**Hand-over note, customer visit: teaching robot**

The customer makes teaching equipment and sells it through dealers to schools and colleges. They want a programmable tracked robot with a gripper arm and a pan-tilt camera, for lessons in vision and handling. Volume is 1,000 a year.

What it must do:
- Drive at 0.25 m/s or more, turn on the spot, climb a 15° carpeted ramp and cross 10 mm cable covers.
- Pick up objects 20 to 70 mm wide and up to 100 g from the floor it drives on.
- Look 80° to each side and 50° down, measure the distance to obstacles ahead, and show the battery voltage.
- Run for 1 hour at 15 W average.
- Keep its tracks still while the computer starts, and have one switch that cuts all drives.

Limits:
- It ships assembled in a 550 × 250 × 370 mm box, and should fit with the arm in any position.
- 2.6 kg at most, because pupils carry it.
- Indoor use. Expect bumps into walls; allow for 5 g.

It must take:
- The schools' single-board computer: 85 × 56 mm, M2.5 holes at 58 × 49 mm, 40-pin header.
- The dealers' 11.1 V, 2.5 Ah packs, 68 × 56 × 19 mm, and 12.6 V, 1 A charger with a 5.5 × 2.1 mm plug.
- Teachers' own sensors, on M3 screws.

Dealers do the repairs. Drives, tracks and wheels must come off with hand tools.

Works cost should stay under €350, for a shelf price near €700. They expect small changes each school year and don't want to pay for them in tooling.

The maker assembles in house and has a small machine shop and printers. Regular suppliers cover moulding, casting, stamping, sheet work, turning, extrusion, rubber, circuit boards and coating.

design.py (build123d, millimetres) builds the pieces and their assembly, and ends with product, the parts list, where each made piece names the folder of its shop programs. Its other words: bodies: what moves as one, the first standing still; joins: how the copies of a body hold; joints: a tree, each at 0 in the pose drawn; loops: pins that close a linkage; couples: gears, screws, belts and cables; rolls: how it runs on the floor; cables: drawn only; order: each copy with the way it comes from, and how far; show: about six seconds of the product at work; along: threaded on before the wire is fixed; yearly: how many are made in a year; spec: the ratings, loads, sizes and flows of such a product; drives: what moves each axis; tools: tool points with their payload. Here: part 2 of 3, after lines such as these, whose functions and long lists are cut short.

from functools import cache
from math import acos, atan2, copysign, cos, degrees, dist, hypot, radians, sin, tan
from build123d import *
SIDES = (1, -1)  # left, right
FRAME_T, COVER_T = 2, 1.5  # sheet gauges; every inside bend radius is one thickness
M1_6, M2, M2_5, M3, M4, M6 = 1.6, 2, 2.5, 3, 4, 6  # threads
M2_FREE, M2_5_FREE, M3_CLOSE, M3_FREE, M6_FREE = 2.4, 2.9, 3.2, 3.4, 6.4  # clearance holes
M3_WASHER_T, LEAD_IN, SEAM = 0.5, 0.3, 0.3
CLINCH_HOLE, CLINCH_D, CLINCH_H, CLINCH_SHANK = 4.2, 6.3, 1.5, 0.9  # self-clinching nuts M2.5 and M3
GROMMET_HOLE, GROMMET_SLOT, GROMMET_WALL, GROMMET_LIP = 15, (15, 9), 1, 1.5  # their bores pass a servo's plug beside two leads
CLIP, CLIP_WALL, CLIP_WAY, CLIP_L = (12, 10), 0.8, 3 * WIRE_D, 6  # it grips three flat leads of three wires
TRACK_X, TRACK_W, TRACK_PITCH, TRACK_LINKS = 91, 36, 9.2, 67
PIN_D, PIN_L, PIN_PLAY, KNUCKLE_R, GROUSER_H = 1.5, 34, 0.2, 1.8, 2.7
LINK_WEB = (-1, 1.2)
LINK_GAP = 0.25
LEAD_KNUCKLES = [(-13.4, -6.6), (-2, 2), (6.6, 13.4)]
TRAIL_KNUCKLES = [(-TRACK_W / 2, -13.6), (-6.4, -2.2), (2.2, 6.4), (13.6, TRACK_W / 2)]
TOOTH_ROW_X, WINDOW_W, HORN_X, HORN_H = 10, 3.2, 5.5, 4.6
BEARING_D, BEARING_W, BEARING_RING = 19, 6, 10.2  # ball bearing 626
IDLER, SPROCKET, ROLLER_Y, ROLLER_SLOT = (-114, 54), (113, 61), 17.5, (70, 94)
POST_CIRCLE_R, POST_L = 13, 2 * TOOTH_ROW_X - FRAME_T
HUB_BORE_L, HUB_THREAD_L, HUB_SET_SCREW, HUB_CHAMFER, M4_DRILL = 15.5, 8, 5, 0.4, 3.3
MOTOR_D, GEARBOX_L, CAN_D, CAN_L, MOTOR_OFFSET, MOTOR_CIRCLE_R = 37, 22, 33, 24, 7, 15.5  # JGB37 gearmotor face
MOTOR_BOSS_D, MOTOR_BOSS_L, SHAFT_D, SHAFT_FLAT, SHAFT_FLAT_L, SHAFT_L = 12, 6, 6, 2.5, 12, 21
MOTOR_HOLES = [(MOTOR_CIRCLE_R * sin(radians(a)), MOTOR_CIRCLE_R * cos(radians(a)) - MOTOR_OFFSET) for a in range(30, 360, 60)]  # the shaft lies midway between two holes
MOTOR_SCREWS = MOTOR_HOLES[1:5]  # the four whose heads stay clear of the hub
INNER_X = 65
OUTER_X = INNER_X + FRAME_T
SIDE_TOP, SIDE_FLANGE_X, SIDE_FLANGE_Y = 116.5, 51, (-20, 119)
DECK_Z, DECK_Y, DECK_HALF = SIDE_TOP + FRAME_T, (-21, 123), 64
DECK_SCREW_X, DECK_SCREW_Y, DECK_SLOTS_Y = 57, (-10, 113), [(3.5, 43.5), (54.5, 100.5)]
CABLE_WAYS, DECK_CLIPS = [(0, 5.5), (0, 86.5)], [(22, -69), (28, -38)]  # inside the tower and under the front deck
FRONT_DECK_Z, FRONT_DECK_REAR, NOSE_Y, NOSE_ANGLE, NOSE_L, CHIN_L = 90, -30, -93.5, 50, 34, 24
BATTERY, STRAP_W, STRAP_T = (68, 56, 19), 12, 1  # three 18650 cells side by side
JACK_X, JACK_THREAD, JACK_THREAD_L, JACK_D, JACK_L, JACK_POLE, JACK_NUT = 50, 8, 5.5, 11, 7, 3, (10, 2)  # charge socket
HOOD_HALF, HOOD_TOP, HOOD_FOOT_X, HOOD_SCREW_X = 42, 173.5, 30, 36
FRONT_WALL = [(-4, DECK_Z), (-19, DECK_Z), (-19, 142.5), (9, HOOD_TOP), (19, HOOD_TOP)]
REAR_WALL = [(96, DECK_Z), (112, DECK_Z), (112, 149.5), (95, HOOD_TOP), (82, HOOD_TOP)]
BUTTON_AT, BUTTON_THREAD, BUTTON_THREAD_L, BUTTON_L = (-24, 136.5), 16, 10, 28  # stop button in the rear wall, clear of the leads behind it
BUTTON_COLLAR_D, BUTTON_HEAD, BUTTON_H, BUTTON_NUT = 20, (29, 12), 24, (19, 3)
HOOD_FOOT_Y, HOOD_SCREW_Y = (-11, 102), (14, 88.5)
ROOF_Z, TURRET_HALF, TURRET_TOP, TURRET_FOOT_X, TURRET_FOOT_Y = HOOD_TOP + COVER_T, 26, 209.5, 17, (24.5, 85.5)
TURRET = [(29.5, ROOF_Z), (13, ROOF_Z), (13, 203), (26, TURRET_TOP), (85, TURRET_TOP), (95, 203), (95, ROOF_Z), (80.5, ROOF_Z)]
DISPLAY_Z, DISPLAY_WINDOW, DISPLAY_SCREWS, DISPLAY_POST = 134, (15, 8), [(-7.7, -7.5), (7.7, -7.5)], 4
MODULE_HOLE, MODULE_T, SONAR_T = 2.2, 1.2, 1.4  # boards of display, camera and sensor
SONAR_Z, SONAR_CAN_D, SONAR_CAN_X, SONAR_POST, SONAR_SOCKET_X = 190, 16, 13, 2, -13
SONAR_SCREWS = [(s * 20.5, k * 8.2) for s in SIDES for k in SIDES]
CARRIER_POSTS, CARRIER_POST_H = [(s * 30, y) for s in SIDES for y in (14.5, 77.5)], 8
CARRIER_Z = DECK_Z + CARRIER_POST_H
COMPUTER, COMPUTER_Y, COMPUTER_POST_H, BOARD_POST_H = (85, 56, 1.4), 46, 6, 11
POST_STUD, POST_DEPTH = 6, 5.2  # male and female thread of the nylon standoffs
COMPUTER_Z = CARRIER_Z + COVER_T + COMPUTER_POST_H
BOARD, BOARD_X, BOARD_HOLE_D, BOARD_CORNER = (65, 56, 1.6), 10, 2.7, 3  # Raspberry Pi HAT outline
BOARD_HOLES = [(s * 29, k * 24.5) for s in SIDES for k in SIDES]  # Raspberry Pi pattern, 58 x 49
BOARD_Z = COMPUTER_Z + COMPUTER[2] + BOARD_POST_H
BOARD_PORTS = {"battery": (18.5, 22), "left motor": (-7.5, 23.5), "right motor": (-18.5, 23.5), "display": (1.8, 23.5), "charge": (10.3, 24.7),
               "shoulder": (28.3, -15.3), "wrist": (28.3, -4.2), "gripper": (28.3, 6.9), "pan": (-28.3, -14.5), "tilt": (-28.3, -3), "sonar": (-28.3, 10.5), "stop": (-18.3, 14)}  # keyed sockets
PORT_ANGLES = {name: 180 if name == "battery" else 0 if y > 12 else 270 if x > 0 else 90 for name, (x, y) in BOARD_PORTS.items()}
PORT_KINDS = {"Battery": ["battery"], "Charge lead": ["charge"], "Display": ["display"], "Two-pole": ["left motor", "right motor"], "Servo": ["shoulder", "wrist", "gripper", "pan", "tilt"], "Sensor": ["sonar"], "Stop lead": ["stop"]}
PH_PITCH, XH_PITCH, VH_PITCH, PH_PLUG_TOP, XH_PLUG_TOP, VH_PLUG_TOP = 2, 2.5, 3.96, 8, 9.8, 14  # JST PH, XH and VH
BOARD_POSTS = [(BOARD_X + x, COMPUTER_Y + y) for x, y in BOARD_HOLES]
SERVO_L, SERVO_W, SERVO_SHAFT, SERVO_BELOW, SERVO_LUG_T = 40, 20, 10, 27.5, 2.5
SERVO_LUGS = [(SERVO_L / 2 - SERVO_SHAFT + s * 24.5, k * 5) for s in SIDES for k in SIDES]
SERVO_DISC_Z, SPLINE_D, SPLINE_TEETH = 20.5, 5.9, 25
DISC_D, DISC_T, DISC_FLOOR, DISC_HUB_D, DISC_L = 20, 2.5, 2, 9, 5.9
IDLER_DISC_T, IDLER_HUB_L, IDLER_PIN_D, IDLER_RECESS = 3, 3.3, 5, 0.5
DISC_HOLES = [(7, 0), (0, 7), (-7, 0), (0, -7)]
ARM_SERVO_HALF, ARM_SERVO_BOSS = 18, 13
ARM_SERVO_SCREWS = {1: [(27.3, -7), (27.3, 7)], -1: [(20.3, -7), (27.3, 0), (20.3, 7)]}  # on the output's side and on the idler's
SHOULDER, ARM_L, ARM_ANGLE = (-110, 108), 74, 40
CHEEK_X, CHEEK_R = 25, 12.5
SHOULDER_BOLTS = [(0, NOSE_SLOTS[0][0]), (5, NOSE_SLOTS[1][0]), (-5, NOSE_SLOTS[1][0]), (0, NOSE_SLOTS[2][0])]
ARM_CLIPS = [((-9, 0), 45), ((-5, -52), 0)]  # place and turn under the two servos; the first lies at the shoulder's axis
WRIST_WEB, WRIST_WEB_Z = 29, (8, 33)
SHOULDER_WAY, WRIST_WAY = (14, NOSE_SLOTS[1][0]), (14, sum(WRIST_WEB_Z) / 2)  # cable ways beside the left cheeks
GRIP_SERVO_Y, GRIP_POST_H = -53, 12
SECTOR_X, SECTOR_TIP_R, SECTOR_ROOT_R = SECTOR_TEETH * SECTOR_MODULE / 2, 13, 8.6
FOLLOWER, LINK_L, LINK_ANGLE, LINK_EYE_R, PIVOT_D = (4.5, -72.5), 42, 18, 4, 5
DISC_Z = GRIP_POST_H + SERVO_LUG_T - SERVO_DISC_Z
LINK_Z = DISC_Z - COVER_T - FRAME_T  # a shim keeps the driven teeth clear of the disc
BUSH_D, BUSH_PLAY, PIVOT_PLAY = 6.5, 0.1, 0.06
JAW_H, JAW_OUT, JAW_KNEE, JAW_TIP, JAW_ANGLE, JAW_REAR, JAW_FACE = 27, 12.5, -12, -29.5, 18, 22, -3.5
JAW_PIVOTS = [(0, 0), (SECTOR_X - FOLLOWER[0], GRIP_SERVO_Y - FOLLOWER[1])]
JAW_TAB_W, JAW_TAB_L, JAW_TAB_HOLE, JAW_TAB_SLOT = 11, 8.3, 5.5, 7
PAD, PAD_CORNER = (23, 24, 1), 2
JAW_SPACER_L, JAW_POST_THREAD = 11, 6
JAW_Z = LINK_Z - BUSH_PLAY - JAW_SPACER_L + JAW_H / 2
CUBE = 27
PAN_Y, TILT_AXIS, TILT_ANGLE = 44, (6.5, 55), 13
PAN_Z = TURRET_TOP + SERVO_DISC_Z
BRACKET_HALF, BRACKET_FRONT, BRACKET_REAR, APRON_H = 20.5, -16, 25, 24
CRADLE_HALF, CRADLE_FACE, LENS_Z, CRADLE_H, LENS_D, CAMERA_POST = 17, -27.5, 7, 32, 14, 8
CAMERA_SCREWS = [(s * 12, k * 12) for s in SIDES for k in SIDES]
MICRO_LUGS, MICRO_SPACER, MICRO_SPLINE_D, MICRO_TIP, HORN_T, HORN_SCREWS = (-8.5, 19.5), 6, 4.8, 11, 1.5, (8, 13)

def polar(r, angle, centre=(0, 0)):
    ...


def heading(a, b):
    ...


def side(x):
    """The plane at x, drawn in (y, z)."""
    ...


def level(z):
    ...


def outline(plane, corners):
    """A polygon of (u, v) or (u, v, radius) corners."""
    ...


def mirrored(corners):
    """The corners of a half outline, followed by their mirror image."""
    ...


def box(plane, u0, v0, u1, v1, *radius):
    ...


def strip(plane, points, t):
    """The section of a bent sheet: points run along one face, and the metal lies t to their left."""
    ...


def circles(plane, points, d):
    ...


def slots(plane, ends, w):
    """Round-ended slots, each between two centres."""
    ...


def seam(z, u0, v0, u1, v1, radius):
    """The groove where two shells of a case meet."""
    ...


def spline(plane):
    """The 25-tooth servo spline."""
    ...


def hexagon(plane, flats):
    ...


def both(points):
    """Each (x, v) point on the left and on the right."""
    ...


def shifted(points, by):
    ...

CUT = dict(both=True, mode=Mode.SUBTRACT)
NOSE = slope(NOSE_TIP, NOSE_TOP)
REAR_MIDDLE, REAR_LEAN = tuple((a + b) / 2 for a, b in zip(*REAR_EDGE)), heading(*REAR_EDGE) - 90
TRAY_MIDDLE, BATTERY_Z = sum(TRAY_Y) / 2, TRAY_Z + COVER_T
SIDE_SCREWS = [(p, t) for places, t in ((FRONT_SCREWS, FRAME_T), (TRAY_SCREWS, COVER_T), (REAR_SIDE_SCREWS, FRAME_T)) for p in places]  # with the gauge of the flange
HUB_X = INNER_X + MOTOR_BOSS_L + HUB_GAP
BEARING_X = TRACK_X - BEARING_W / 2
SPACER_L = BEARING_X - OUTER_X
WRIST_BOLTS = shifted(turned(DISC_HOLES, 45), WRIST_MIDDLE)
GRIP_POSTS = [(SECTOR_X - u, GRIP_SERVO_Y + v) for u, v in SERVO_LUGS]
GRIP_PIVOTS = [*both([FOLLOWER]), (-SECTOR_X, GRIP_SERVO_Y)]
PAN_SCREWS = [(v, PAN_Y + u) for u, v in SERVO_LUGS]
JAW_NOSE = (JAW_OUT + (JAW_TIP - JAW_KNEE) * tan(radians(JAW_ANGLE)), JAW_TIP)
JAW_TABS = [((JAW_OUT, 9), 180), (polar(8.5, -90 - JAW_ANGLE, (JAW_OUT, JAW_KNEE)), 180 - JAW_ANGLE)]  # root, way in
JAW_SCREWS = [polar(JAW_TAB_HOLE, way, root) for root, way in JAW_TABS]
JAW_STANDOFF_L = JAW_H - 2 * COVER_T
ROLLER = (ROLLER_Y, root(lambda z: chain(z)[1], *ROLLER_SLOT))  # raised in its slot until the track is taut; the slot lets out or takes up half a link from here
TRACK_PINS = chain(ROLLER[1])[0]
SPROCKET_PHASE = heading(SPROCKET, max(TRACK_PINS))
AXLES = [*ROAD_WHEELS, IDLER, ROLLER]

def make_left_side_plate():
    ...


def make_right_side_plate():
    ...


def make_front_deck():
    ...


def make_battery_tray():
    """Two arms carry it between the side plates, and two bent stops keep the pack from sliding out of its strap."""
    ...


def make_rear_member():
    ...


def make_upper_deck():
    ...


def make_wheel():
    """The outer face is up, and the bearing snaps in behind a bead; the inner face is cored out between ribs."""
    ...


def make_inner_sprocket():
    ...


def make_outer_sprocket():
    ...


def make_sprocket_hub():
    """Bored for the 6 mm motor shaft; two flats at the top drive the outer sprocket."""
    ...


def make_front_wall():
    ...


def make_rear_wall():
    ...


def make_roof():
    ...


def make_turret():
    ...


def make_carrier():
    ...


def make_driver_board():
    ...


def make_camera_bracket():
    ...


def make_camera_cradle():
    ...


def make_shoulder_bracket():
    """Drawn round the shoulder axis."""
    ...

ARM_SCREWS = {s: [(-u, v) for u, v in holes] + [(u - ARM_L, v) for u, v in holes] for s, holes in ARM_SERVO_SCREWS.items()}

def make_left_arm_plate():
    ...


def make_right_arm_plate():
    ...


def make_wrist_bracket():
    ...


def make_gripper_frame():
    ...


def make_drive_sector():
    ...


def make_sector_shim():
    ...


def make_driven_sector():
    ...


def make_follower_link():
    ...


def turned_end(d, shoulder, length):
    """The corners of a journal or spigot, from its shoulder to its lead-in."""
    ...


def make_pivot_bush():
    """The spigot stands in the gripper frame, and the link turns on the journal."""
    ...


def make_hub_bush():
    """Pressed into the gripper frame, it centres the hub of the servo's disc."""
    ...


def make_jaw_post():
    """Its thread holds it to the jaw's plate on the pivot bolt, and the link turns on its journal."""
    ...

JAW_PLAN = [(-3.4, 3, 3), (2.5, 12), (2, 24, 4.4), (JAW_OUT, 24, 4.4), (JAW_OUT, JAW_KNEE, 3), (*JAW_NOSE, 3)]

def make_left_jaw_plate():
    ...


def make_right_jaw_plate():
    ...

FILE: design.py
def make_jaw_sole():
    edge = JAW_FACE + COVER_T + 0.2
    with BuildPart() as plate:
        extrude(outline(Plane.XY, JAW_PLAN + [(edge, JAW_TIP), (edge, -3.6), (-3.4, -3.6, 1.5)]), COVER_T / 2, both=True)
        extrude(circles(Plane.XY, JAW_PIVOTS, M3_FREE), COVER_T, **CUT)
        extrude(circles(Plane.XY, JAW_SCREWS, M2_5_FREE), COVER_T, **CUT)
    return plate.part


def make_jaw_shell():
    half, relief = JAW_H / 2, JAW_H / 2 - 2 * COVER_T - 1
    with BuildPart() as shell:
        extrude(strip(Plane.XY, [(JAW_OUT, JAW_REAR), (JAW_OUT, JAW_KNEE), JAW_NOSE, (JAW_FACE + COVER_T + 0.3, JAW_TIP)], -COVER_T), half, both=True)
        extrude(outline(side(JAW_OUT), [(JAW_REAR + 1, -6), (15, -3, 1), (15, 3, 1), (JAW_REAR + 1, 6)]), COVER_T, **CUT)  # way for the link
        extrude(outline(side(JAW_OUT), [(-2, 0, 0.8), (7, 5, 0.8), (7, -5, 0.8)]), COVER_T, **CUT)
        for root, way in JAW_TABS:
            wall = Plane((*root, 0), x_dir=(*polar(1, way + 90), 0), z_dir=(*polar(1, way), 0))
            across = Plane((*root, 0), x_dir=wall.z_dir, z_dir=-wall.x_dir)
            for s in SIDES:
                extrude(box(wall, -JAW_TAB_W / 2 - COVER_T, s * relief, JAW_TAB_W / 2 + COVER_T, s * half), COVER_T, **CUT)
                extrude(strip(across, [(0, s * relief), (0, s * half), (2 * COVER_T + 0.5, s * half)], -s * COVER_T), JAW_TAB_W / 2, both=True)
                tab = Plane((*root, s * (half - COVER_T / 2)), x_dir=wall.z_dir, z_dir=(0, 0, 1))
                extrude(outline(tab, [(2 * COVER_T, -JAW_TAB_W / 2), (JAW_TAB_L, -JAW_TAB_W / 2, 2.5), (JAW_TAB_L, JAW_TAB_W / 2, 2.5), (2 * COVER_T, JAW_TAB_W / 2)]), COVER_T / 2, both=True)
                extrude(box(wall, -JAW_TAB_SLOT / 2, s * (half - 2 * COVER_T), JAW_TAB_SLOT / 2, s * half), 2 * COVER_T, **CUT)  # slot in the fold
        extrude(circles(Plane.XY, JAW_SCREWS, M2_5_FREE), half, **CUT)
    return shell.part


def make_jaw_pad():
    with BuildPart() as pad:
        with BuildSketch():
            RectangleRounded(*PAD[:2], PAD_CORNER)
        extrude(amount=PAD[2])
    return pad.part


# ---- Bought parts

PAN_HEADS = {M1_6: (3.2, 1.3), M2: (4, 1.6), M2_5: (5, 2.1), M3: (5.6, 2.4), M4: (8, 3.1), M6: (12, 4.6)}  # ISO 7045


@cache
def make_screw(d, length):
    head, h = PAN_HEADS[d]
    with BuildPart() as screw:
        with BuildSketch(Plane.XZ):
            with BuildLine():
                Polyline((0.3 * head, h), (0, h), (0, -length), (0.4 * d, -length), (d / 2, 0.1 * d - length), (d / 2, 0), (head / 2, 0), (head / 2, 0.45 * h))
                RadiusArc((head / 2, 0.45 * h), (0.3 * head, h), -0.4 * head)
            make_face()
        revolve()
        for plane in (Plane.XZ, Plane.YZ):
            extrude(outline(plane, [(-0.26 * head, h), (-0.08 * head, 0.35 * h), (0.08 * head, 0.35 * h), (0.26 * head, h)]), 0.06 * head, **CUT)
    return screw.part


def make_set_screw():
    with BuildPart() as screw:
        revolve(outline(Plane.XZ, [(0, 0), (M4 / 2, 0), (M4 / 2, -3.5), (1.5, -4), (0, -4)]))
        extrude(hexagon(Plane.XY, 2), 1.6, **CUT)
    return screw.part


def make_locknut(d, flats, body, h):
    with BuildPart() as nut:
        extrude(hexagon(Plane.XY, flats), body)
        revolve(outline(Plane.XZ, [(0, body), (0.47 * flats, body), (0.47 * flats, h - 0.6), (0.4 * flats, h), (0, h)]))
        extrude(circles(Plane.XY, [(0, 0)], d), h, **CUT)
    return nut.part


def make_clinch_nut(d):
    with BuildPart() as nut:
        revolve(outline(Plane.XZ, [(d / 2, -CLINCH_SHANK), (CLINCH_HOLE / 2, -CLINCH_SHANK), (CLINCH_HOLE / 2, 0), (CLINCH_D / 2, 0), (CLINCH_D / 2, CLINCH_H), (d / 2, CLINCH_H)]))
    return nut.part


def make_grommet(length, width, t):
    """For a round hole or a slot in a wall that lies from z = 0 to t."""
    lip = GROMMET_LIP
    with BuildPart() as grommet:
        for z, h, grow, mode in ((-lip, lip, lip, Mode.ADD), (0, t, 0, Mode.ADD), (t, lip, lip, Mode.ADD), (-lip, t + 2 * lip, -GROMMET_WALL, Mode.SUBTRACT)):
            with BuildSketch(level(z)):
                SlotOverall(length + 2 * grow, width + 2 * grow) if length > width else Circle(width / 2 + grow)
            extrude(amount=h, mode=mode)
    return grommet.part


def make_cable_clip():
    """It sticks on z = 0, and takes the leads along y from its open side."""
    (width, length), t, gap, half = CLIP, CLIP_WALL, CLIP_WAY, CLIP_WAY / 2
    with BuildPart() as clip:
        extrude(box(Plane.XY, -width / 2, -length / 2, width / 2, length / 2, 1), t)
        extrude(outline(Plane.XZ, [(-half - t, t), (-half - t, gap + 2 * t, 1), (half + t, gap + 2 * t, 1), (half + t, 2 * t), (half, 2 * t), (half, gap + t), (-half, gap + t), (-half, t)]), CLIP_L / 2, both=True)
    return clip.part


def make_ring(bore, d, h):
    """A washer, a spacer, or a bearing's ring with half of the room of its balls."""
    with BuildPart() as ring:
        revolve(box(Plane.XZ, bore / 2, 0, d / 2, h))
    return ring.part


def make_standoff(d, flats, h):
    with BuildPart() as post:
        extrude(hexagon(Plane.XY, flats), h)
        extrude(circles(Plane.XY, [(0, 0)], d), h, mode=Mode.SUBTRACT)
    return post.part


def make_stud_standoff(d, flats, h):
    """Male and female: its stud points to -z."""
    with BuildPart() as post:
        extrude(hexagon(Plane.XY, flats), h)
        revolve(outline(Plane.XZ, [(0, 0), *turned_end(d, 0, -POST_STUD), (0, -POST_STUD)]))
        extrude(circles(level(h), [(0, 0)], d), POST_DEPTH, **CUT)
    return post.part


def track_link():
    """The leading hinge's axis is x, the link's own pin lies one pitch along y, and z points into the loop."""
    start, end, middle = KNUCKLE_R + LINK_GAP, TRACK_PITCH - KNUCKLE_R - LINK_GAP, TRACK_PITCH / 2
    low, high = LINK_WEB
    with BuildPart() as link:
        extrude(outline(level(low), mirrored([(TRAIL_KNUCKLES[-1][0], start), (TRACK_W / 2, start + 1.6), (TRACK_W / 2, end)])), high - low)
        for y, spans in ((0, LEAD_KNUCKLES), (TRACK_PITCH, TRAIL_KNUCKLES)):
            for x0, x1 in spans:
                extrude(box(side(x0), y, low, middle, high), x1 - x0)
        extrude(outline(side(0), [(middle - 0.7, low), (middle - 0.4, -GROUSER_H), (middle + 1.1, -GROUSER_H), (middle + 1.4, low)]), TRACK_W / 2 - 0.5, both=True)
        for s in SIDES:
            extrude(box(Plane.XY, s * TOOTH_ROW_X - WINDOW_W / 2, -1, s * TOOTH_ROW_X + WINDOW_W / 2, TRACK_PITCH), GROUSER_H, **CUT)
            extrude(box(level(high), s * HORN_X - 1, middle - 1.8, s * HORN_X + 1, middle + 1.8), HORN_H - high, taper=7)  # guide horn
        for y, spans in ((0, LEAD_KNUCKLES), (TRACK_PITCH, TRAIL_KNUCKLES)):
            for x0, x1 in spans:
                extrude(circles(side(x0), [(y, 0)], 2 * KNUCKLE_R), x1 - x0)
        extrude(circles(side(0), [(0, 0)], PIN_D + PIN_PLAY), TRACK_W / 2, **CUT)
        extrude(circles(side(0), [(TRACK_PITCH, 0)], PIN_D), PIN_L / 2, both=True)  # hinge pin, tight in the trailing knuckles
    return link.part


def make_track():
    link = track_link()
    return Compound([Pos(0, *a) * Rot(heading(a, b), 0, 0) * Pos(0, PIN_PLAY / 2, 0) * link for a, b in zip(TRACK_PINS, TRACK_PINS[1:] + TRACK_PINS[:1])])


def make_gearmotor():
    """The shaft's axis is z, and the mounting face is z = 0."""
    middle, back = [(0, -MOTOR_OFFSET)], -GEARBOX_L - CAN_L
    with BuildPart() as motor:
        extrude(circles(Plane.XY, middle, MOTOR_D), -GEARBOX_L)
        extrude(circles(Plane.XY, middle, CAN_D), back)
        chamfer(motor.edges().group_by(Axis.Z)[0], 1)
        extrude(circles(level(back), middle, 10), -2.5)
        for s in SIDES:
            extrude(box(level(back), s * 11 - 1.5, -MOTOR_OFFSET - 0.3, s * 11 + 1.5, -MOTOR_OFFSET + 0.3), -4)  # terminal
        extrude(circles(Plane.XY, [(0, 0)], MOTOR_BOSS_D), MOTOR_BOSS_L)
        extrude(circles(Plane.XY, [(0, 0)], SHAFT_D + 0.04), 8, **CUT)
        extrude(circles(Plane.XY, MOTOR_HOLES, M3), 5, **CUT)
    return motor.part


def make_motor_shaft():
    with BuildPart() as shaft:
        extrude(circles(level(-8), [(0, 0)], SHAFT_D - 0.02), SHAFT_L + 8)
        chamfer(shaft.edges().sort_by(Axis.Z)[-1], 0.4)
        extrude(box(level(SHAFT_L - SHAFT_FLAT_L), SHAFT_FLAT, -SHAFT_D, SHAFT_D, SHAFT_D), SHAFT_L, mode=Mode.SUBTRACT)
    return shaft.part


def make_servo():
    """The shaft's axis is z, the case runs toward +x, and the lugs bear on z = 0."""
    x0, x1, half = -SERVO_SHAFT, SERVO_L - SERVO_SHAFT, SERVO_W / 2
    with BuildPart() as case:
        extrude(box(level(-SERVO_BELOW), x0, -half, x1, half, 1.5), SERVO_BELOW + 11)
        chamfer(case.faces().sort_by(Axis.Z)[0].edges(), 0.8)
        extrude(outline(Plane.XZ, [(x1 - 5, 11), (x1, 11), (x1, 7)]), half, **CUT)
        for z in (-22, -2):
            extrude(seam(z, x0, -half, x1, half, 1.5), SEAM / 2, **CUT)
        extrude(box(Plane.XY, x0 - 7, 0.7 - half, x1 + 7, half - 0.7, 2), SERVO_LUG_T)
        extrude(outline(Plane.XZ, [(x0 - 6, SERVO_LUG_T), (x1 + 6, SERVO_LUG_T), (x1, 5), (x0, 5)]), 0.7, both=True)
        extrude(slots(level(11), [[(0, 0), (7, 0)]], 18), 2)
        extrude(circles(level(13), [(0, 0)], 12), 1)
        extrude(circles(level(14), [(0, 0)], SPLINE_D + 0.1), 5.5, **CUT)
        extrude(circles(Plane.XY, SERVO_LUGS, 4), SERVO_LUG_T, **CUT)
        corners = [(x, y) for x in (x0 + 3, x1 - 3) for y in (3 - half, half - 3)]
        extrude(circles(level(-SERVO_BELOW), corners, 3.6), 1.4, **CUT)
        extrude(circles(level(0.2 - SERVO_BELOW), corners, 3), 1.2)  # heads of the case screws
        for way in ((0.7, 0), (0, 0.7)):
            extrude(slots(level(-SERVO_BELOW), [shifted([way, (-way[0], -way[1])], p) for p in corners], 0.4), 0.8, **CUT)
        extrude(box(side(x0), -2.5, -23, 2.5, -19, 1), -1.5)  # lead's sleeve
    return case.part


def make_arm_servo():
    """Double-shaft case: the output is toward +z, the idler pin toward -z."""
    x0, x1, half, out = -SERVO_SHAFT, SERVO_L - SERVO_SHAFT, SERVO_W / 2, ARM_SERVO_HALF + COVER_T
    disc = CHEEK_X - FRAME_T
    with BuildPart() as case:
        extrude(box(Plane.XY, x0, -half, x1, half, 2), ARM_SERVO_HALF, both=True)
        chamfer([e for f in case.faces().filter_by(Axis.Z) for e in f.edges()], 0.6)
        for s in SIDES:
            extrude(seam(s * 7, x0, -half, x1, half, 2), SEAM / 2, **CUT)
        extrude(circles(Plane.XY, [(0, 0)], ARM_SERVO_BOSS), out, both=True)
        extrude(circles(level(out), [(0, 0)], DISC_HUB_D + 1), 3, **CUT)
        extrude(circles(level(disc - 6.5), [(0, 0)], SPLINE_D + 0.1), 5.5, **CUT)
        extrude(circles(Plane.XY, [(0, 0)], IDLER_PIN_D), IDLER_RECESS - disc)
        extrude(circles(level(IDLER_RECESS - disc), [(0, 0)], M3), 7, **CUT)
        for s in SIDES:
            extrude(circles(level(s * ARM_SERVO_HALF), ARM_SERVO_SCREWS[s], M2), 6, **CUT)
        extrude(box(side(x1), -3.5, -13, 3.5, -9, 1), 2)  # lead's sleeve
    return case.part


def make_servo_shaft():
    """z = 0 is the face of the disc that it carries."""
    with BuildPart() as shaft:
        extrude(spline(level(-DISC_FLOOR)), -4.2)
        extrude(circles(level(-DISC_FLOOR - 4.2), [(0, 0)], SPLINE_D), -5.8)
        extrude(circles(level(-DISC_FLOOR), [(0, 0)], M3), 6, **CUT)
    return shaft.part


def make_servo_disc():
    with BuildPart() as disc:
        extrude(circles(Plane.XY, [(0, 0)], DISC_D), -DISC_T)
        extrude(circles(Plane.XY, [(0, 0)], DISC_HUB_D), -DISC_L)
        extrude(spline(level(-DISC_FLOOR)), -DISC_L, mode=Mode.SUBTRACT)
        extrude(circles(Plane.XY, [(0, 0)], 3.2), DISC_L, **CUT)
        extrude(circles(Plane.XY, DISC_HOLES, M3), DISC_T, **CUT)
    return disc.part


def make_idler_disc():
    with BuildPart() as disc:
        extrude(circles(Plane.XY, [(0, 0)], DISC_D), -IDLER_DISC_T)
        extrude(circles(Plane.XY, [(0, 0)], DISC_HUB_D), -IDLER_HUB_L)
        extrude(circles(Plane.XY, [(0, 0)], IDLER_PIN_D + 0.1), IDLER_HUB_L, **CUT)
        extrude(circles(Plane.XY, [(0, 0)], 6.4), IDLER_RECESS + 0.1, **CUT)
        extrude(circles(Plane.XY, DISC_HOLES, M3), IDLER_DISC_T, **CUT)
    return disc.part


def make_micro_servo():
    """The shaft's axis is z, the case runs toward +x, and the lugs' upper face is z = 0."""
    with BuildPart() as case:
        extrude(box(level(-18.5), -5.8, -6, 16.8, 6, 0.8), 22.5)
        extrude(box(Plane.XY, MICRO_LUGS[0] - 2.2, -6, MICRO_LUGS[1] + 2.2, 6, 1), -SERVO_LUG_T)
        extrude(circles(level(4), [(0, 0)], 11), 4)
        extrude(slots(level(4), [[(0, 0), (6.5, 0)]], 5), 4)
        extrude(circles(level(8), [(0, 0)], MICRO_SPLINE_D + 0.1), 5, **CUT)
        extrude(circles(Plane.XY, [(x, 0) for x in MICRO_LUGS], MODULE_HOLE), SERVO_LUG_T, **CUT)
    return case.part


def micro_spline(plane):
    return outline(plane, [polar(MICRO_SPLINE_D / 2 - 0.2 * (k % 2), k * 9) for k in range(40)])


def make_micro_shaft():
    with BuildPart() as shaft:
        extrude(micro_spline(level(MICRO_TIP)), -2.8)
        extrude(circles(level(3), [(0, 0)], MICRO_SPLINE_D), MICRO_TIP - 5.8)
        extrude(circles(level(MICRO_TIP), [(0, 0)], M2), 5, **CUT)
    return shaft.part


def make_micro_horn():
    """The arm lies on z = 0 and points to +x."""
    with BuildPart() as horn:
        extrude(outline(Plane.XY, [(0, -3.4), (17, -2.1, 2), (17, 2.1, 2), (0, 3.4)]), HORN_T)
        extrude(circles(level(HORN_T), [(0, 0)], 6.8), -HORN_T - 2.6)
        extrude(micro_spline(Plane.XY), -3, mode=Mode.SUBTRACT)
        extrude(circles(Plane.XY, [(0, 0)], MODULE_HOLE), HORN_T, **CUT)
        extrude(circles(Plane.XY, [(r, 0) for r in HORN_SCREWS], M1_6 + 0.1), HORN_T, **CUT)
    return horn.part


def make_camera():
    """The lens looks along +z, through a wall at z = 0."""
    with BuildPart() as camera:
        extrude(box(level(-CAMERA_POST), -14.5, -14.5, 14.5, 14.5, 2), -MODULE_T)
        extrude(circles(level(-CAMERA_POST), CAMERA_SCREWS, MODULE_HOLE), MODULE_T, **CUT)
        extrude(box(level(-CAMERA_POST), -8, -8, 8, 8, 1), 4)
        revolve(outline(Plane.XZ, [(0, -4), (LENS_D / 2, -4), (LENS_D / 2, 4.5), (6.2, 5.5), (4.2, 5.5), (3.6, 4.5), (1.8, 4.5), (0, 5)]))  # M12 lens
        extrude(box(level(-CAMERA_POST - MODULE_T), 8, -4, 13.5, 4), -4)  # socket with the cable's plug in it
    return camera.part


def make_sonar_board():
    """It looks along +z, through a wall at z = 0; only the two cans stand on its front."""
    with BuildPart() as board:
        extrude(box(level(-SONAR_POST), -22.5, -10.2, 22.5, 10.2, 1), -SONAR_T)
        extrude(circles(level(-SONAR_POST), SONAR_SCREWS, MODULE_HOLE), SONAR_T, **CUT)
        extrude(box(level(-SONAR_POST - SONAR_T), -2, -2, 8, 2), -1.6)  # its one chip
    return board.part


def make_sonar_can():
    r = SONAR_CAN_D / 2
    with BuildPart() as can:
        revolve(outline(Plane.XZ, [(0, 0), (r, 0), (r, 13, 0.6), (r - 1.6, 13), (r - 1.6, 10.5), (0, 10.5)]))
    return can.part


def make_sonar_mesh():
    with BuildPart() as mesh:
        extrude(circles(level(10.5), [(0, 0)], SONAR_CAN_D - 3.2), 0.5)
    return mesh.part


def make_display():
    """It looks along +z, through a wall at z = 0."""
    w, h = DISPLAY_WINDOW
    with BuildPart() as display:
        extrude(box(level(-DISPLAY_POST), -11, -10, 11, 5.5, 1), -MODULE_T)
        extrude(box(level(-DISPLAY_POST), 0.3 - w / 2, 0.3 - h / 2, w / 2 - 0.3, h / 2 - 0.3), DISPLAY_POST + COVER_T + 1.5)
        extrude(box(level(COVER_T + 1.5), 1.3 - w / 2, 1.1 - h / 2, w / 2 - 1.3, h / 2 - 1.1), SEAM, **CUT)  # the digits' face, sunk in its rim
        extrude(circles(level(-DISPLAY_POST), DISPLAY_SCREWS, MODULE_HOLE), MODULE_T, **CUT)
    return display.part


def make_computer():
    """85 x 56 board with the ports toward -x; the header's pins stand inside the driver board's socket."""
    length, width, t = COMPUTER
    with BuildPart() as board:
        extrude(box(Plane.XY, -length / 2, -width / 2, length / 2, width / 2, 3), t)
        extrude(circles(Plane.XY, shifted(BOARD_HOLES, (BOARD_X, 0)), BOARD_HOLE_D), t, **CUT)
        for u0, v0, u1, v1, h in ((-15.4, -27, 35.4, -22, 2.4), (5.7, -12, 20.7, 3, 2.4), (-8, -12, 2, 3, 1), (37, -11, 40.5, 11, 5.5), (-15, 15.5, -8, 28, 6)):
            extrude(box(level(t), u0, v0, u1, v1), h)  # header, processor, memory, display and audio sockets
        extrude(box(Plane.XY, 28, -6, length / 2, 6), -1.4)  # holder of the memory card
    return board.part


def make_heat_sink():
    with BuildPart() as sink:
        extrude(box(Plane.XY, -7, -7, 7, 7), 5.5)
        with BuildSketch(level(1.2)):
            with GridLocations(0, 2.2, 1, 6):
                Rectangle(14, 1.4)
        extrude(amount=5, mode=Mode.SUBTRACT)
    return sink.part


def make_socket(poles):
    """JST XH: the poles run along x, and two slots in the wall key the plug; its pins are left out."""
    half = poles * XH_PITCH / 2 + 1.2
    with BuildPart() as socket:
        extrude(box(Plane.XY, -half, -3.4, half, 2.35), 7)
        extrude(box(level(2), 0.8 - half, -2.6, half - 0.8, 1.5), 5, mode=Mode.SUBTRACT)
        for s in SIDES:
            extrude(box(level(3), s * (half - 1.5), 0, s * (half - 3), 3), 4, mode=Mode.SUBTRACT)
    return socket.part


def make_plug(poles):
    half = poles * XH_PITCH / 2 + 1.2
    with BuildPart() as plug:
        extrude(box(level(2), 0.9 - half, -2.62, half - 0.9, 1.52), XH_PLUG_TOP - 2)
        extrude(box(level(XH_PLUG_TOP), -half, -2.62, half, 1.52), -1)
        for s in SIDES:
            extrude(box(level(3.5), s * (half - 1.8), 0, s * (half - 2.7), 2.3), XH_PLUG_TOP - 3.5)
    return plug.part


def make_battery_socket():
    """JST VH: two square pins and a wall for the latch."""
    with BuildPart() as socket:
        extrude(box(Plane.XY, -3.9, -4.8, 3.9, 3.7), 3.2)
        extrude(box(Plane.XY, -2.7, 2.2, 2.7, 3.7), 9.4)
        with BuildSketch():
            with GridLocations(VH_PITCH, 0, 2, 1):
                Rectangle(1.14, 1.14)
        extrude(amount=10.9)
    return socket.part


def make_battery_plug():
    with BuildPart() as plug:
        extrude(box(level(3.2), -3.9, -4, 3.9, 2.1), VH_PLUG_TOP - 3.2)
        extrude(outline(side(0), [(2.1, VH_PLUG_TOP), (4.8, VH_PLUG_TOP), (4.8, 5), (3.8, 5), (3.8, 11), (2.1, 11)]), 2, both=True)  # latch
        with BuildSketch():
            with GridLocations(VH_PITCH, 0, 2, 1):
                Rectangle(1.1, 1.1)
        extrude(amount=11.5, mode=Mode.SUBTRACT)
    return plug.part


def make_small_socket(poles):
    """JST PH: the poles run along x, and a slot in the wall keys the plug; its pins are left out."""
    half = poles * PH_PITCH / 2 + 0.95
    with BuildPart() as socket:
        extrude(box(Plane.XY, -half, -2.8, half, 1.7), 6)
        extrude(box(level(1.5), 0.5 - half, -2.3, half - 0.5, 1.2), 4.5, mode=Mode.SUBTRACT)
        extrude(box(level(2.5), 2.35 - half, 0, half - 2.35, 2), 3.5, mode=Mode.SUBTRACT)
    return socket.part


def make_small_plug(poles):
    half = poles * PH_PITCH / 2 + 0.9
    with BuildPart() as plug:
        extrude(box(level(1.5), 0.55 - half, -2.32, half - 0.55, 1.22), PH_PLUG_TOP - 1.5)
        extrude(box(level(PH_PLUG_TOP), -half, -2.32, half, 1.22), -1)
        extrude(box(level(3), 2.5 - half, 0, half - 2.5, 1.7), PH_PLUG_TOP - 3)
    return plug.part


def make_network_port():
    with BuildPart() as port:
        extrude(box(Plane.XY, 0, -8, 21, 8), 13.5)
        extrude(outline(side(0), mirrored([(3, 1.5), (3, 4), (6, 4), (6, 11.5)])), 14, **CUT)  # RJ45
    return port.part


def make_usb_port():
    with BuildPart() as port:
        extrude(box(Plane.XY, 0, -7, 17, 7), 15.5)
        for z in (1.5, 9.5):
            extrude(box(side(0), -6.1, z, 6.1, z + 4.7), 9, **CUT)  # USB type A
    return port.part


def make_usb_plug():
    """Angled plug; the blade points to +x from x = 0."""
    with BuildPart() as plug:
        extrude(box(side(0), -6, -2.37, 6, 2.37), 9)
        extrude(box(side(0), -7.5, -3.8, 7.5, 3.8, 1.5), -9)
    return plug.part


def make_battery():
    length, width, h = BATTERY
    with BuildPart() as pack:
        extrude(box(side(0), -width / 2, 0, width / 2, h, 8), length / 2, both=True)
        fillet([e for f in pack.faces().filter_by(Axis.X) for e in f.edges()], 1.5)
    return pack.part

def make_charge_socket():
    """DC jack for a 5.5 x 2.1 plug; its shoulder bears on z = 0, and its thread points to +z."""
    r, thread, bore, pin, floor = JACK_D / 2, JACK_THREAD / 2, 2.85, 1, JACK_THREAD_L - 9.5
    with BuildPart() as jack:
        revolve(outline(Plane.XZ, [(0, -JACK_L), (r, -JACK_L), (r, 0), *turned_end(2 * thread, 0, JACK_THREAD_L), (bore, JACK_THREAD_L), (bore, floor), (pin, floor), (pin, 4, 0.8), (0, 4)]))
        for s in SIDES:
            extrude(box(level(-JACK_L), s * JACK_POLE - 1, -0.2, s * JACK_POLE + 1, 0.2), -JACK_POLE)  # terminal
    return jack.part


def make_stop_button():
    """Its collar bears on z = 0, and its thread points to +z; the head is pushed the same way."""
    (d, h), collar, core = BUTTON_HEAD, BUTTON_COLLAR_D / 2, BUTTON_THREAD / 2 - LEAD_IN
    with BuildPart() as button:
        revolve(outline(Plane.XZ, [(0, -BUTTON_H), (d / 2, -BUTTON_H, 3), (d / 2, h - BUTTON_H, 1), (collar, h - BUTTON_H), (collar, 0),
                                   *turned_end(BUTTON_THREAD, 0, BUTTON_THREAD_L), (core, BUTTON_L), (0, BUTTON_L)]))
    return button.part


def make_battery_strap():
    half, h = BATTERY[1] / 2, BATTERY[2]
    with BuildPart() as strap:
        extrude(outline(side(0), mirrored([(half + STRAP_T, -COVER_T - STRAP_T, 1.2), (half + STRAP_T, h + STRAP_T, 8 + STRAP_T)])), STRAP_W / 2, both=True)
        extrude(outline(side(0), mirrored([(half, -COVER_T, 0.2), (half, h, 8)])), STRAP_W / 2, **CUT)
    return strap.part


def make_cube():
    with BuildPart() as cube:
        Box(CUBE, CUBE, CUBE)
        fillet(cube.edges(), 1)
    return cube.part


# ---- Places


def facing(point, way, x_way=None):
    """A place whose z points along way."""
    return Plane(point, x_dir=x_way, z_dir=way).location


def outward(s, x, point, angle=0):
    """On side s, x from the middle, facing out; its x lies at angle in the (y, z) plane."""
    return facing((s * x, *point), (s, 0, 0), (0, *polar(1, angle)))


def inward(s, x, point, angle=0):
    return outward(s, x, point, angle) * Rot(180, 0, 0)


def up(point, z):
    return Pos(*point, z)


def down(point, z):
    return Pos(*point, z) * Rot(180, 0, 0)


def forward(point, y):
    return Pos(point[0], y, point[1]) * Rot(90, 0, 0)


def backward(point, y):
    return Pos(point[0], y, point[1]) * Rot(-90, 0, 0)


def sprocket(s, x):
    return outward(s, x, SPROCKET, SPROCKET_PHASE)


def hub_place(s, x):
    """The shaft's flat and the set screw face the gap between two of the sprocket's posts."""
    return sprocket(s, x) * Rot(0, 0, 180)


def jaw(s):
    """The right jaw's parts that are the same above and below are the left one's, turned over."""
    x, y = polar(LINK_L, LINK_ANGLE - 90, FOLLOWER)
    return HAND * Pos(s * x, y, JAW_Z)


def link(s, pivot):
    return HAND * Pos(s * pivot[0], pivot[1], LINK_Z) * Rot(0, 0, s * LINK_ANGLE - 90)


def port_place(name):
    return Pos(BOARD_X, COMPUTER_Y, BOARD_Z + BOARD[2]) * Pos(*BOARD_PORTS[name]) * Rot(0, 0, PORT_ANGLES[name])


def over(s):
    return Rot(0, 0 if s > 0 else 180, 0)


WRIST = polar(-ARM_L, ARM_ANGLE, SHOULDER)
BASE, ARM, HAND = Pos(0, *SHOULDER), Pos(0, *SHOULDER) * Rot(ARM_ANGLE, 0, 0), Pos(0, *WRIST)
HEAD = Pos(0, PAN_Y, PAN_Z)
CRADLE = HEAD * Pos(0, *TILT_AXIS) * Rot(TILT_ANGLE, 0, 0)
SECTOR = (SECTOR_X, GRIP_SERVO_Y)
DISC_X = CHEEK_X - FRAME_T
ARM_AXES = [(SHOULDER, 0), (WRIST, 45)]  # with the angle of their discs
GRIP_DISC = link(1, SECTOR) * Pos(0, 0, DISC_Z - LINK_Z) * Rot(0, 0, 90) * Rot(180, 0, 0)
REAR = Pos(0, *REAR_MIDDLE) * Rot(REAR_LEAN, 0, 0)
JACK = REAR * backward((-JACK_X, 0), -FRAME_T)
BUTTON = forward(BUTTON_AT, REAR_WALL[1][0])
MICRO = CRADLE * outward(-1, CRADLE_HALF - COVER_T - MICRO_SPACER, (0, 0), 90)
HORN = HEAD * outward(-1, BRACKET_HALF, TILT_AXIS, 180)
SONAR = forward((0, SONAR_Z), TURRET[1][0] + COVER_T)
SONAR_SOCKET = SONAR * down((SONAR_SOCKET_X, 0), -SONAR_POST - SONAR_T)
DISPLAY = forward((0, DISPLAY_Z), FRONT_WALL[1][0] + COVER_T)
CAMERA = CRADLE * forward((0, LENS_Z), CRADLE_FACE + COVER_T)
CLIPS = [*[ARM * down(p, -SERVO_W / 2) * Rot(0, 0, turn) for p, turn in ARM_CLIPS], *[down(p, FRONT_DECK_Z - FRAME_T) for p in DECK_CLIPS]]
PORTS = Pos(-COMPUTER[0] / 2 - 2, COMPUTER_Y, COMPUTER_Z + COMPUTER[2])
CAMERA_PLUG = PORTS * Pos(0, 1, 3.85)
PAD_PLACE = Pos(JAW_FACE, JAW_TIP + 0.5 + PAD[0] / 2, -0.5) * outward(-1, 0, (0, 0))
GRIP = (jaw(1) * PAD_PLACE).position
POSTS = [polar(POST_CIRCLE_R, 120 * k) for k in range(3)]

if __name__ == "__main__":
    m2x5, m3x5, m3x6, m3x10 = make_screw(M2, 5), make_screw(M3, 5), make_screw(M3, 6), make_screw(M3, 10)
    m2_nut, m3_nut, m6_nut, clinch_nut = make_locknut(M2, 4, 1.6, 2.2), make_locknut(M3, 5.5, 2.4, 4), make_locknut(M6, 10, 5.2, 7), make_clinch_nut(M3)
    wheel, track = make_wheel(), make_track()
    inner_ring, outer_ring = make_ring(M6, BEARING_RING, BEARING_W), make_ring(BEARING_RING + 0.1, BEARING_D, BEARING_W)
    spacer, motor, motor_shaft, hub = make_ring(6.2, 11, SPACER_L), make_gearmotor(), make_motor_shaft(), make_sprocket_hub()
    inner_sprocket, outer_sprocket, sprocket_post = make_inner_sprocket(), make_outer_sprocket(), make_standoff(M3, 4.7, POST_L)
    set_screw, m3_washer, m4_washer, m6_washer = make_set_screw(), make_ring(M3_CLOSE, 7, M3_WASHER_T), make_ring(4.3, 9, 0.8), make_ring(M6_FREE, 12, 1.6)
    carrier_post, computer_post, board_post = make_stud_standoff(M3, 5.5, CARRIER_POST_H), make_stud_standoff(M2_5, 5, COMPUTER_POST_H), make_stud_standoff(M2_5, 5, BOARD_POST_H)
    servo, arm_servo, servo_shaft, disc, idler_disc = make_servo(), make_arm_servo(), make_servo_shaft(), make_servo_disc(), make_idler_disc()
    grip_post, pivot_bush, jaw_post, follower = make_standoff(M3, 4.7, GRIP_POST_H), make_pivot_bush(), make_jaw_post(), make_follower_link()
    jaw_shell, jaw_sole, jaw_pad, sonar_can, usb_port = make_jaw_shell(), make_jaw_sole(), make_jaw_pad(), make_sonar_can(), make_usb_port()
    sonar_spacer, display_spacer, jaw_spacer = make_ring(2.3, 4, SONAR_POST), make_ring(2.3, 4, DISPLAY_POST), make_ring(M3_CLOSE, 6, JAW_SPACER_L)
    camera_post, micro_post, jaw_standoff = make_standoff(M2, 3, CAMERA_POST), make_standoff(M2, 3, MICRO_SPACER), make_standoff(M2_5, 4, JAW_STANDOFF_L)
    grommet, oval_grommet, cable_clip = make_grommet(GROMMET_HOLE, GROMMET_HOLE, FRAME_T), make_grommet(*GROMMET_SLOT, 2 * FRAME_T), make_cable_clip()
    jaw_top = JAW_H / 2 + COVER_T
    assembly = Compound(children=[
        Pos() * make_left_side_plate(),  # Left side plate-1
        Pos() * make_right_side_plate(),  # Right side plate-1
        Pos() * make_front_deck(),  # Front deck-1
        Pos() * make_battery_tray(),  # Battery tray-1
        REAR * make_rear_member(),  # Rear member-1
        Pos() * make_upper_deck(),  # Upper deck-1
        *[outward(s, OUTER_X, p) * m3x6 for s in SIDES for p, t in SIDE_SCREWS],  # Frame screw
        *[inward(s, INNER_X - t, p) * clinch_nut for s in SIDES for p, t in SIDE_SCREWS],  # Frame nut
        *[up(p, DECK_Z) * m3x6 for p in both([(DECK_SCREW_X, y) for y in DECK_SCREW_Y])],  # Deck screw
        *[down(p, SIDE_TOP - FRAME_T) * clinch_nut for p in both([(DECK_SCREW_X, y) for y in DECK_SCREW_Y])],  # Deck nut
        *[up(p, SIDE_TOP) * grommet for p in CABLE_WAYS],  # Grommet
        *[place * cable_clip for place in CLIPS],  # Cable clip
        Pos(0, TRAY_MIDDLE, BATTERY_Z) * make_battery(),  # Battery-1
        Pos(0, TRAY_MIDDLE, BATTERY_Z) * make_battery_strap(),  # Battery strap-1
        JACK * make_charge_socket(),  # Charge socket-1
        JACK * Pos(0, 0, FRAME_T) * make_standoff(JACK_THREAD, *JACK_NUT),  # Charge socket nut-1
        *[outward(s, INNER_X, SPROCKET, 90 - 90 * s) * motor for s in SIDES],  # Gearmotor
        *[hub_place(s, INNER_X) * motor_shaft for s in SIDES],  # Gearmotor shaft
        *[outward(s, OUTER_X, p) * m3x6 for s in SIDES for p in shifted(MOTOR_SCREWS, SPROCKET)],  # Thread-locked motor screw
        *[hub_place(s, HUB_X) * hub for s in SIDES],  # Sprocket hub
        *[hub_place(s, HUB_X) * outward(1, SHAFT_FLAT + 4, (0, HUB_SET_SCREW)) * set_screw for s in SIDES],  # Set screw
        *[sprocket(s, TRACK_X - POST_L / 2 - FRAME_T) * inner_sprocket for s in SIDES],  # Inner sprocket
        *[sprocket(s, TRACK_X + POST_L / 2) * outer_sprocket for s in SIDES],  # Outer sprocket
        *[sprocket(s, TRACK_X) * up(p, -POST_L / 2) * sprocket_post for s in SIDES for p in POSTS],  # Sprocket post
        *[sprocket(s, TRACK_X) * way(p, k * (POST_L / 2 + FRAME_T)) * m3x6 for s in SIDES for way, k in ((up, 1), (down, -1)) for p in POSTS],  # Sprocket screw
        *[sprocket(s, TRACK_X + POST_L / 2 + FRAME_T) * m4_washer for s in SIDES],  # Hub washer
        *[sprocket(s, TRACK_X + POST_L / 2 + FRAME_T + 0.8) * make_screw(M4, 8) for s in SIDES],  # Hub screw
        *[outward(s, TRACK_X, p) * wheel for s in SIDES for p in AXLES],  # Wheel
        *[outward(s, BEARING_X, p) * outer_ring for s in SIDES for p in AXLES],  # Bearing outer ring
        *[outward(s, BEARING_X, p) * inner_ring for s in SIDES for p in AXLES],  # Bearing inner ring
        *[outward(s, OUTER_X, p) * spacer for s in SIDES for p in AXLES[:-1]],  # Axle spacer
        *[outward(s, OUTER_X, ROLLER) * spacer for s in SIDES],  # Roller spacer
        *[outward(s, BEARING_X + BEARING_W, p) * make_screw(M6, 40) for s in SIDES for p in AXLES],  # Axle bolt
        *[inward(s, INNER_X, p) * m6_washer for s in SIDES for p in AXLES],  # Axle washer
        *[inward(s, INNER_X - 1.6, p, 10) * m6_nut for s in SIDES for p in AXLES],  # Axle nut
        *[Pos(s * TRACK_X, 0, 0) * track for s in SIDES],  # Track
        Pos() * make_front_wall(),  # Front wall-1
        Pos() * make_rear_wall(),  # Rear wall-1
        Pos() * make_roof(),  # Roof-1
        Pos() * make_turret(),  # Turret-1
        BUTTON * make_stop_button(),  # Stop button-1
        BUTTON * Pos(0, 0, COVER_T) * make_standoff(BUTTON_THREAD, *BUTTON_NUT),  # Stop button nut-1
        *[down(p, SIDE_TOP) * m3x6 for p in both([(HOOD_FOOT_X, y) for y in HOOD_FOOT_Y])],  # Wall screw
        *[up(p, DECK_Z + COVER_T) * clinch_nut for p in both([(HOOD_FOOT_X, y) for y in HOOD_FOOT_Y])],  # Wall nut
        *[up(p, ROOF_Z) * m3x5 for p in both([(HOOD_SCREW_X, y) for y in HOOD_SCREW_Y])],  # Roof screw
        *[down(p, HOOD_TOP - COVER_T) * clinch_nut for p in both([(HOOD_SCREW_X, y) for y in HOOD_SCREW_Y])],  # Roof nut
        *[down(p, HOOD_TOP) * m3x5 for p in both([(TURRET_FOOT_X, y) for y in TURRET_FOOT_Y])],  # Turret screw
        *[up(p, ROOF_Z + COVER_T) * clinch_nut for p in both([(TURRET_FOOT_X, y) for y in TURRET_FOOT_Y])],  # Turret nut
        DISPLAY * make_display(),  # Voltage display-1
        *[DISPLAY * up(p, COVER_T) * make_screw(M2, 10) for p in DISPLAY_SCREWS],  # Display screw
        *[DISPLAY * down(p, 0) * display_spacer for p in DISPLAY_SCREWS],  # Display spacer
        *[DISPLAY * down(p, -DISPLAY_POST - MODULE_T) * m2_nut for p in DISPLAY_SCREWS],  # Display nut
        SONAR * make_sonar_board(),  # Ultrasonic sensor-1
        *[SONAR * Pos(s * SONAR_CAN_X, 0, -SONAR_POST) * sonar_can for s in SIDES],  # Ultrasonic transducer
        *[SONAR * Pos(s * SONAR_CAN_X, 0, -SONAR_POST) * make_sonar_mesh() for s in SIDES],  # Transducer mesh
        SONAR_SOCKET * make_socket(4),  # Ultrasonic socket-1
        *[SONAR * up(p, COVER_T) * make_screw(M2, 8) for p in SONAR_SCREWS],  # Sensor screw
        *[SONAR * down(p, 0) * sonar_spacer for p in SONAR_SCREWS],  # Sensor spacer
        *[SONAR * down(p, -SONAR_POST - SONAR_T) * m2_nut for p in SONAR_SCREWS],  # Sensor nut
        *[up(p, DECK_Z) * carrier_post for p in CARRIER_POSTS],  # Carrier post
        Pos() * make_carrier(),  # Carrier-1
        *[up(p, CARRIER_Z + COVER_T) * m3x6 for p in CARRIER_POSTS],  # Carrier screw
        *[down(p, SIDE_TOP) * clinch_nut for p in CARRIER_POSTS],  # Carrier nut
        *[up(p, CARRIER_Z + COVER_T) * computer_post for p in BOARD_POSTS],  # Computer post
        Pos(0, COMPUTER_Y, COMPUTER_Z) * make_computer(),  # Computer-1
        Pos(13.2, COMPUTER_Y - 4.5, COMPUTER_Z + COMPUTER[2] + 2.4) * make_heat_sink(),  # Heat sink-1
        PORTS * Pos(0, -17.8, 0) * make_network_port(),  # Network port-1
        *[PORTS * Pos(0, y, 0) * usb_port for y in (1, 19)],  # USB port
        CAMERA_PLUG * make_usb_plug(),  # Camera plug-1
        *[up(p, BOARD_Z - BOARD_POST_H) * board_post for p in BOARD_POSTS],  # Board post
        Pos(BOARD_X, COMPUTER_Y, BOARD_Z) * make_driver_board(),  # Driver board-1
        *[up(p, BOARD_Z + BOARD[2]) * make_screw(M2_5, 6) for p in BOARD_POSTS],  # Board screw
        *[down(p, CARRIER_Z) * make_clinch_nut(M2_5) for p in BOARD_POSTS],  # Board nut
        port_place("battery") * make_battery_socket(),  # Battery socket-1
        port_place("battery") * make_battery_plug(),  # Battery plug-1
        port_place("charge") * make_small_socket(2),  # Charge lead socket-1
        port_place("charge") * make_small_plug(2),  # Charge lead plug-1
        port_place("display") * make_small_socket(3),  # Display socket-1
        port_place("display") * make_small_plug(3),  # Display plug-1
        port_place("stop") * make_small_socket(4),  # Stop lead socket-1
        port_place("stop") * make_small_plug(4),  # Stop lead plug-1
        *[port_place(name) * make_socket(2) for name in PORT_KINDS["Two-pole"]],  # Two-pole socket
        *[port_place(name) * make_plug(2) for name in PORT_KINDS["Two-pole"]],  # Two-pole plug
        *[port_place(name) * make_socket(3) for name in PORT_KINDS["Servo"]],  # Servo socket
        *[port_place(name) * make_plug(3) for name in PORT_KINDS["Servo"]],  # Servo plug
        port_place("sonar") * make_socket(4),  # Sensor socket-1
        *[place * make_plug(4) for place in (port_place("sonar"), SONAR_SOCKET)],  # Sensor plug
        Pos(0, PAN_Y, TURRET_TOP) * Rot(0, 0, 90) * servo,  # Pan servo-1
        *[up(p, TURRET_TOP + SERVO_LUG_T) * m3x10 for p in PAN_SCREWS],  # Pan servo screw
        *[down(p, TURRET_TOP - COVER_T) * m3_nut for p in PAN_SCREWS],  # Pan servo nut
        HEAD * servo_shaft,  # Pan shaft-1
        HEAD * disc,  # Servo disc-1
        HEAD * m3x6,  # Shaft screw-1
        HEAD * make_camera_bracket(),  # Camera bracket-1
        *[HEAD * up(p, COVER_T) * m3x5 for p in DISC_HOLES],  # Pan disc screw
        CRADLE * make_camera_cradle(),  # Camera cradle-1
        CAMERA * make_camera(),  # Camera-1
        *[CAMERA * down(p, 0) * camera_post for p in CAMERA_SCREWS],  # Camera post
        *[CAMERA * way(p, z) * m2x5 for way, z in ((up, COVER_T), (down, -CAMERA_POST - MODULE_T)) for p in CAMERA_SCREWS],  # Camera screw
        MICRO * make_micro_servo(),  # Tilt servo-1
        *[MICRO * Pos(x, 0, 0) * micro_post for x in MICRO_LUGS],  # Tilt servo spacer
        *[MICRO * Pos(x, 0, MICRO_SPACER + COVER_T) * make_screw(M2, 4) for x in MICRO_LUGS],  # Tilt servo screw
        *[MICRO * down((x, 0), -SERVO_LUG_T) * m2x5 for x in MICRO_LUGS],  # Tilt servo lug screw
        HORN * Pos(0, 0, -MICRO_TIP) * make_micro_shaft(),  # Tilt shaft-1
        HORN * make_micro_horn(),  # Tilt horn-1
        HORN * Pos(0, 0, HORN_T) * m2x5,  # Horn screw-1
        *[HORN * Pos(r, 0, HORN_T) * make_screw(M1_6, 3) for r in HORN_SCREWS],  # Horn arm screw
        BASE * make_shoulder_bracket(),  # Shoulder bracket-1
        *[NOSE.location * up(p, FRAME_T) * m3x10 for p in SHOULDER_BOLTS],  # Shoulder bolt
        *[NOSE.location * down(p, -FRAME_T) * Rot(0, 0, 30) * m3_nut for p in SHOULDER_BOLTS],  # Shoulder nut
        NOSE.location * up(SHOULDER_WAY, -FRAME_T) * Rot(0, 0, 90) * oval_grommet,  # Oval grommet-1
        ARM * make_left_arm_plate(),  # Left arm plate-1
        ARM * make_right_arm_plate(),  # Right arm plate-1
        *[ARM * outward(1, 0, (y, 0), a) * arm_servo for y, a in ((0, 180), (-ARM_L, 0))],  # Arm servo
        *[ARM * outward(s, ARM_SERVO_HALF + COVER_T, p) * make_screw(M2, 6) for s in SIDES for p in ARM_SCREWS[s]],  # Arm screw
        *[outward(1, DISC_X, p, a) * servo_shaft for p, a in ARM_AXES],  # Arm servo shaft
        *[outward(1, DISC_X, p, a) * disc for p, a in ARM_AXES],  # Servo disc
        *[outward(1, DISC_X, p, a) * m3x6 for p, a in ARM_AXES],  # Shaft screw
        *[outward(-1, DISC_X, p, a) * idler_disc for p, a in ARM_AXES],  # Idler disc
        *[outward(-1, DISC_X - IDLER_RECESS, p) * m3x6 for p, a in ARM_AXES],  # Idler screw
        *[outward(s, CHEEK_X, p, a) * up(h, 0) * m3x5 for p, a in ARM_AXES for s in SIDES for h in DISC_HOLES],  # Cheek screw
        HAND * make_wrist_bracket(),  # Wrist bracket-1
        HAND * make_gripper_frame(),  # Gripper frame-1
        *[HAND * backward(p, FRAME_T - WRIST_WEB) * m3x10 for p in WRIST_BOLTS],  # Wrist screw
        *[HAND * forward(p, -FRAME_T - WRIST_WEB) * Rot(0, 0, 30) * m3_nut for p in WRIST_BOLTS],  # Wrist nut
        HAND * forward(WRIST_WAY, FRAME_T - WRIST_WEB) * Rot(0, 0, 90) * oval_grommet,  # Oval grommet-2
        HAND * up(SECTOR, GRIP_POST_H + SERVO_LUG_T) * Rot(0, 180, 0) * servo,  # Gripper servo-1
        *[HAND * up(p, 0) * Rot(0, 0, 30) * grip_post for p in GRIP_POSTS],  # Gripper post
        *[HAND * way(p, z) * m3x6 for way, z in ((up, GRIP_POST_H + SERVO_LUG_T), (down, -FRAME_T)) for p in GRIP_POSTS],  # Gripper post screw
        HAND * up(SECTOR, -FRAME_T) * make_hub_bush(),  # Hub bush-1
        GRIP_DISC * servo_shaft,  # Gripper shaft-1
        GRIP_DISC * disc,  # Servo disc-4
        link(1, SECTOR) * Pos(0, 0, FRAME_T) * make_sector_shim(),  # Sector shim-1
        link(1, SECTOR) * make_drive_sector(),  # Drive sector-1
        link(1, SECTOR) * down((0, 0), 0) * m3x10,  # Sector centre screw-1
        *[link(1, SECTOR) * down(p, 0) * m3x6 for p in DISC_HOLES[:2]],  # Sector screw
        link(-1, SECTOR) * make_driven_sector(),  # Driven sector-1
        *[link(s, FOLLOWER) * follower for s in SIDES],  # Follower link
        *[HAND * down(p, -FRAME_T) * pivot_bush for p in GRIP_PIVOTS],  # Pivot bush
        *[HAND * up(p, M3_WASHER_T) * make_screw(M3, 16) for p in GRIP_PIVOTS],  # Pivot bolt
        *[HAND * way(p, z) * m3_washer for way, z in ((down, LINK_Z - BUSH_PLAY), (up, 0)) for p in GRIP_PIVOTS],  # Pivot washer
        *[HAND * down(p, LINK_Z - BUSH_PLAY - M3_WASHER_T) * Rot(0, 0, 30) * m3_nut for p in GRIP_PIVOTS],  # Pivot nut
        jaw(1) * make_left_jaw_plate(),  # Left jaw plate-1
        jaw(-1) * make_right_jaw_plate(),  # Right jaw plate-1
        *[jaw(s) * over(s) * jaw_shell for s in SIDES],  # Jaw shell
        *[jaw(s) * Pos(0, 0, COVER_T / 2 - jaw_top) * over(s) * jaw_sole for s in SIDES],  # Jaw sole
        *[jaw(s) * over(s) * PAD_PLACE * jaw_pad for s in SIDES],  # Jaw pad
        *[jaw(s) * down((s * x, y), JAW_H / 2) * jaw_post for s in SIDES for x, y in JAW_PIVOTS],  # Jaw post
        *[jaw(s) * up((s * x, y), -JAW_H / 2) * jaw_spacer for s in SIDES for x, y in JAW_PIVOTS],  # Jaw spacer
        *[jaw(s) * way((s * x, y), k * jaw_top) * make_screw(M2_5, 6) for s in SIDES for way, k in ((up, 1), (down, -1)) for x, y in JAW_SCREWS],  # Jaw screw
        *[jaw(s) * up((s * x, y), -JAW_STANDOFF_L / 2) * jaw_standoff for s in SIDES for x, y in JAW_SCREWS],  # Jaw standoff
        *[jaw(s) * up((s * x, y), jaw_top) * make_screw(M3, 35) for s in SIDES for x, y in JAW_PIVOTS],  # Jaw bolt
        *[jaw(s) * down((s * x, y), -jaw_top) * m3_nut for s in SIDES for x, y in JAW_PIVOTS],  # Jaw nut
        Pos(0, GRIP.Y + 1, GRIP.Z + 2.5) * make_cube(),  # Cube-1
    ])


# ---- Product


def copies(piece, first, last=None):
    return [f"{piece}-{k}" for k in range(first, (last or first) + 1)]


def share(piece, count, k):
    """The k-th run of count copies."""
    return copies(piece, k * count + 1, (k + 1) * count)


def made(name, material="aluminium 5052-H32", finish="#1c1c1e anodised"):
    return {name: {"folder": name.lower().replace(" ", "_"), "material": material, "finish": finish}}


def bought(label, *names, **more):
    return {name: {"bought": label, **more} for name in names}


def tapped(d, points, z0, z1, male=False):
    pitch = {M2: 0.4, M2_5: 0.45, M3: 0.5, JACK_THREAD: 0.75, BUTTON_THREAD: 1}[d]
    return [{"male": male, "d": d, "pitch": pitch, "from": [*p, z0], "to": [*p, z1]} for p in points]


def studded(d, h):
    return tapped(d, ORIGIN, 0, -POST_STUD, male=True) + tapped(d, ORIGIN, h, h - POST_DEPTH)


def spot(place, *point):
    return [round(v, 2) for v in (place * Pos(*point)).position]
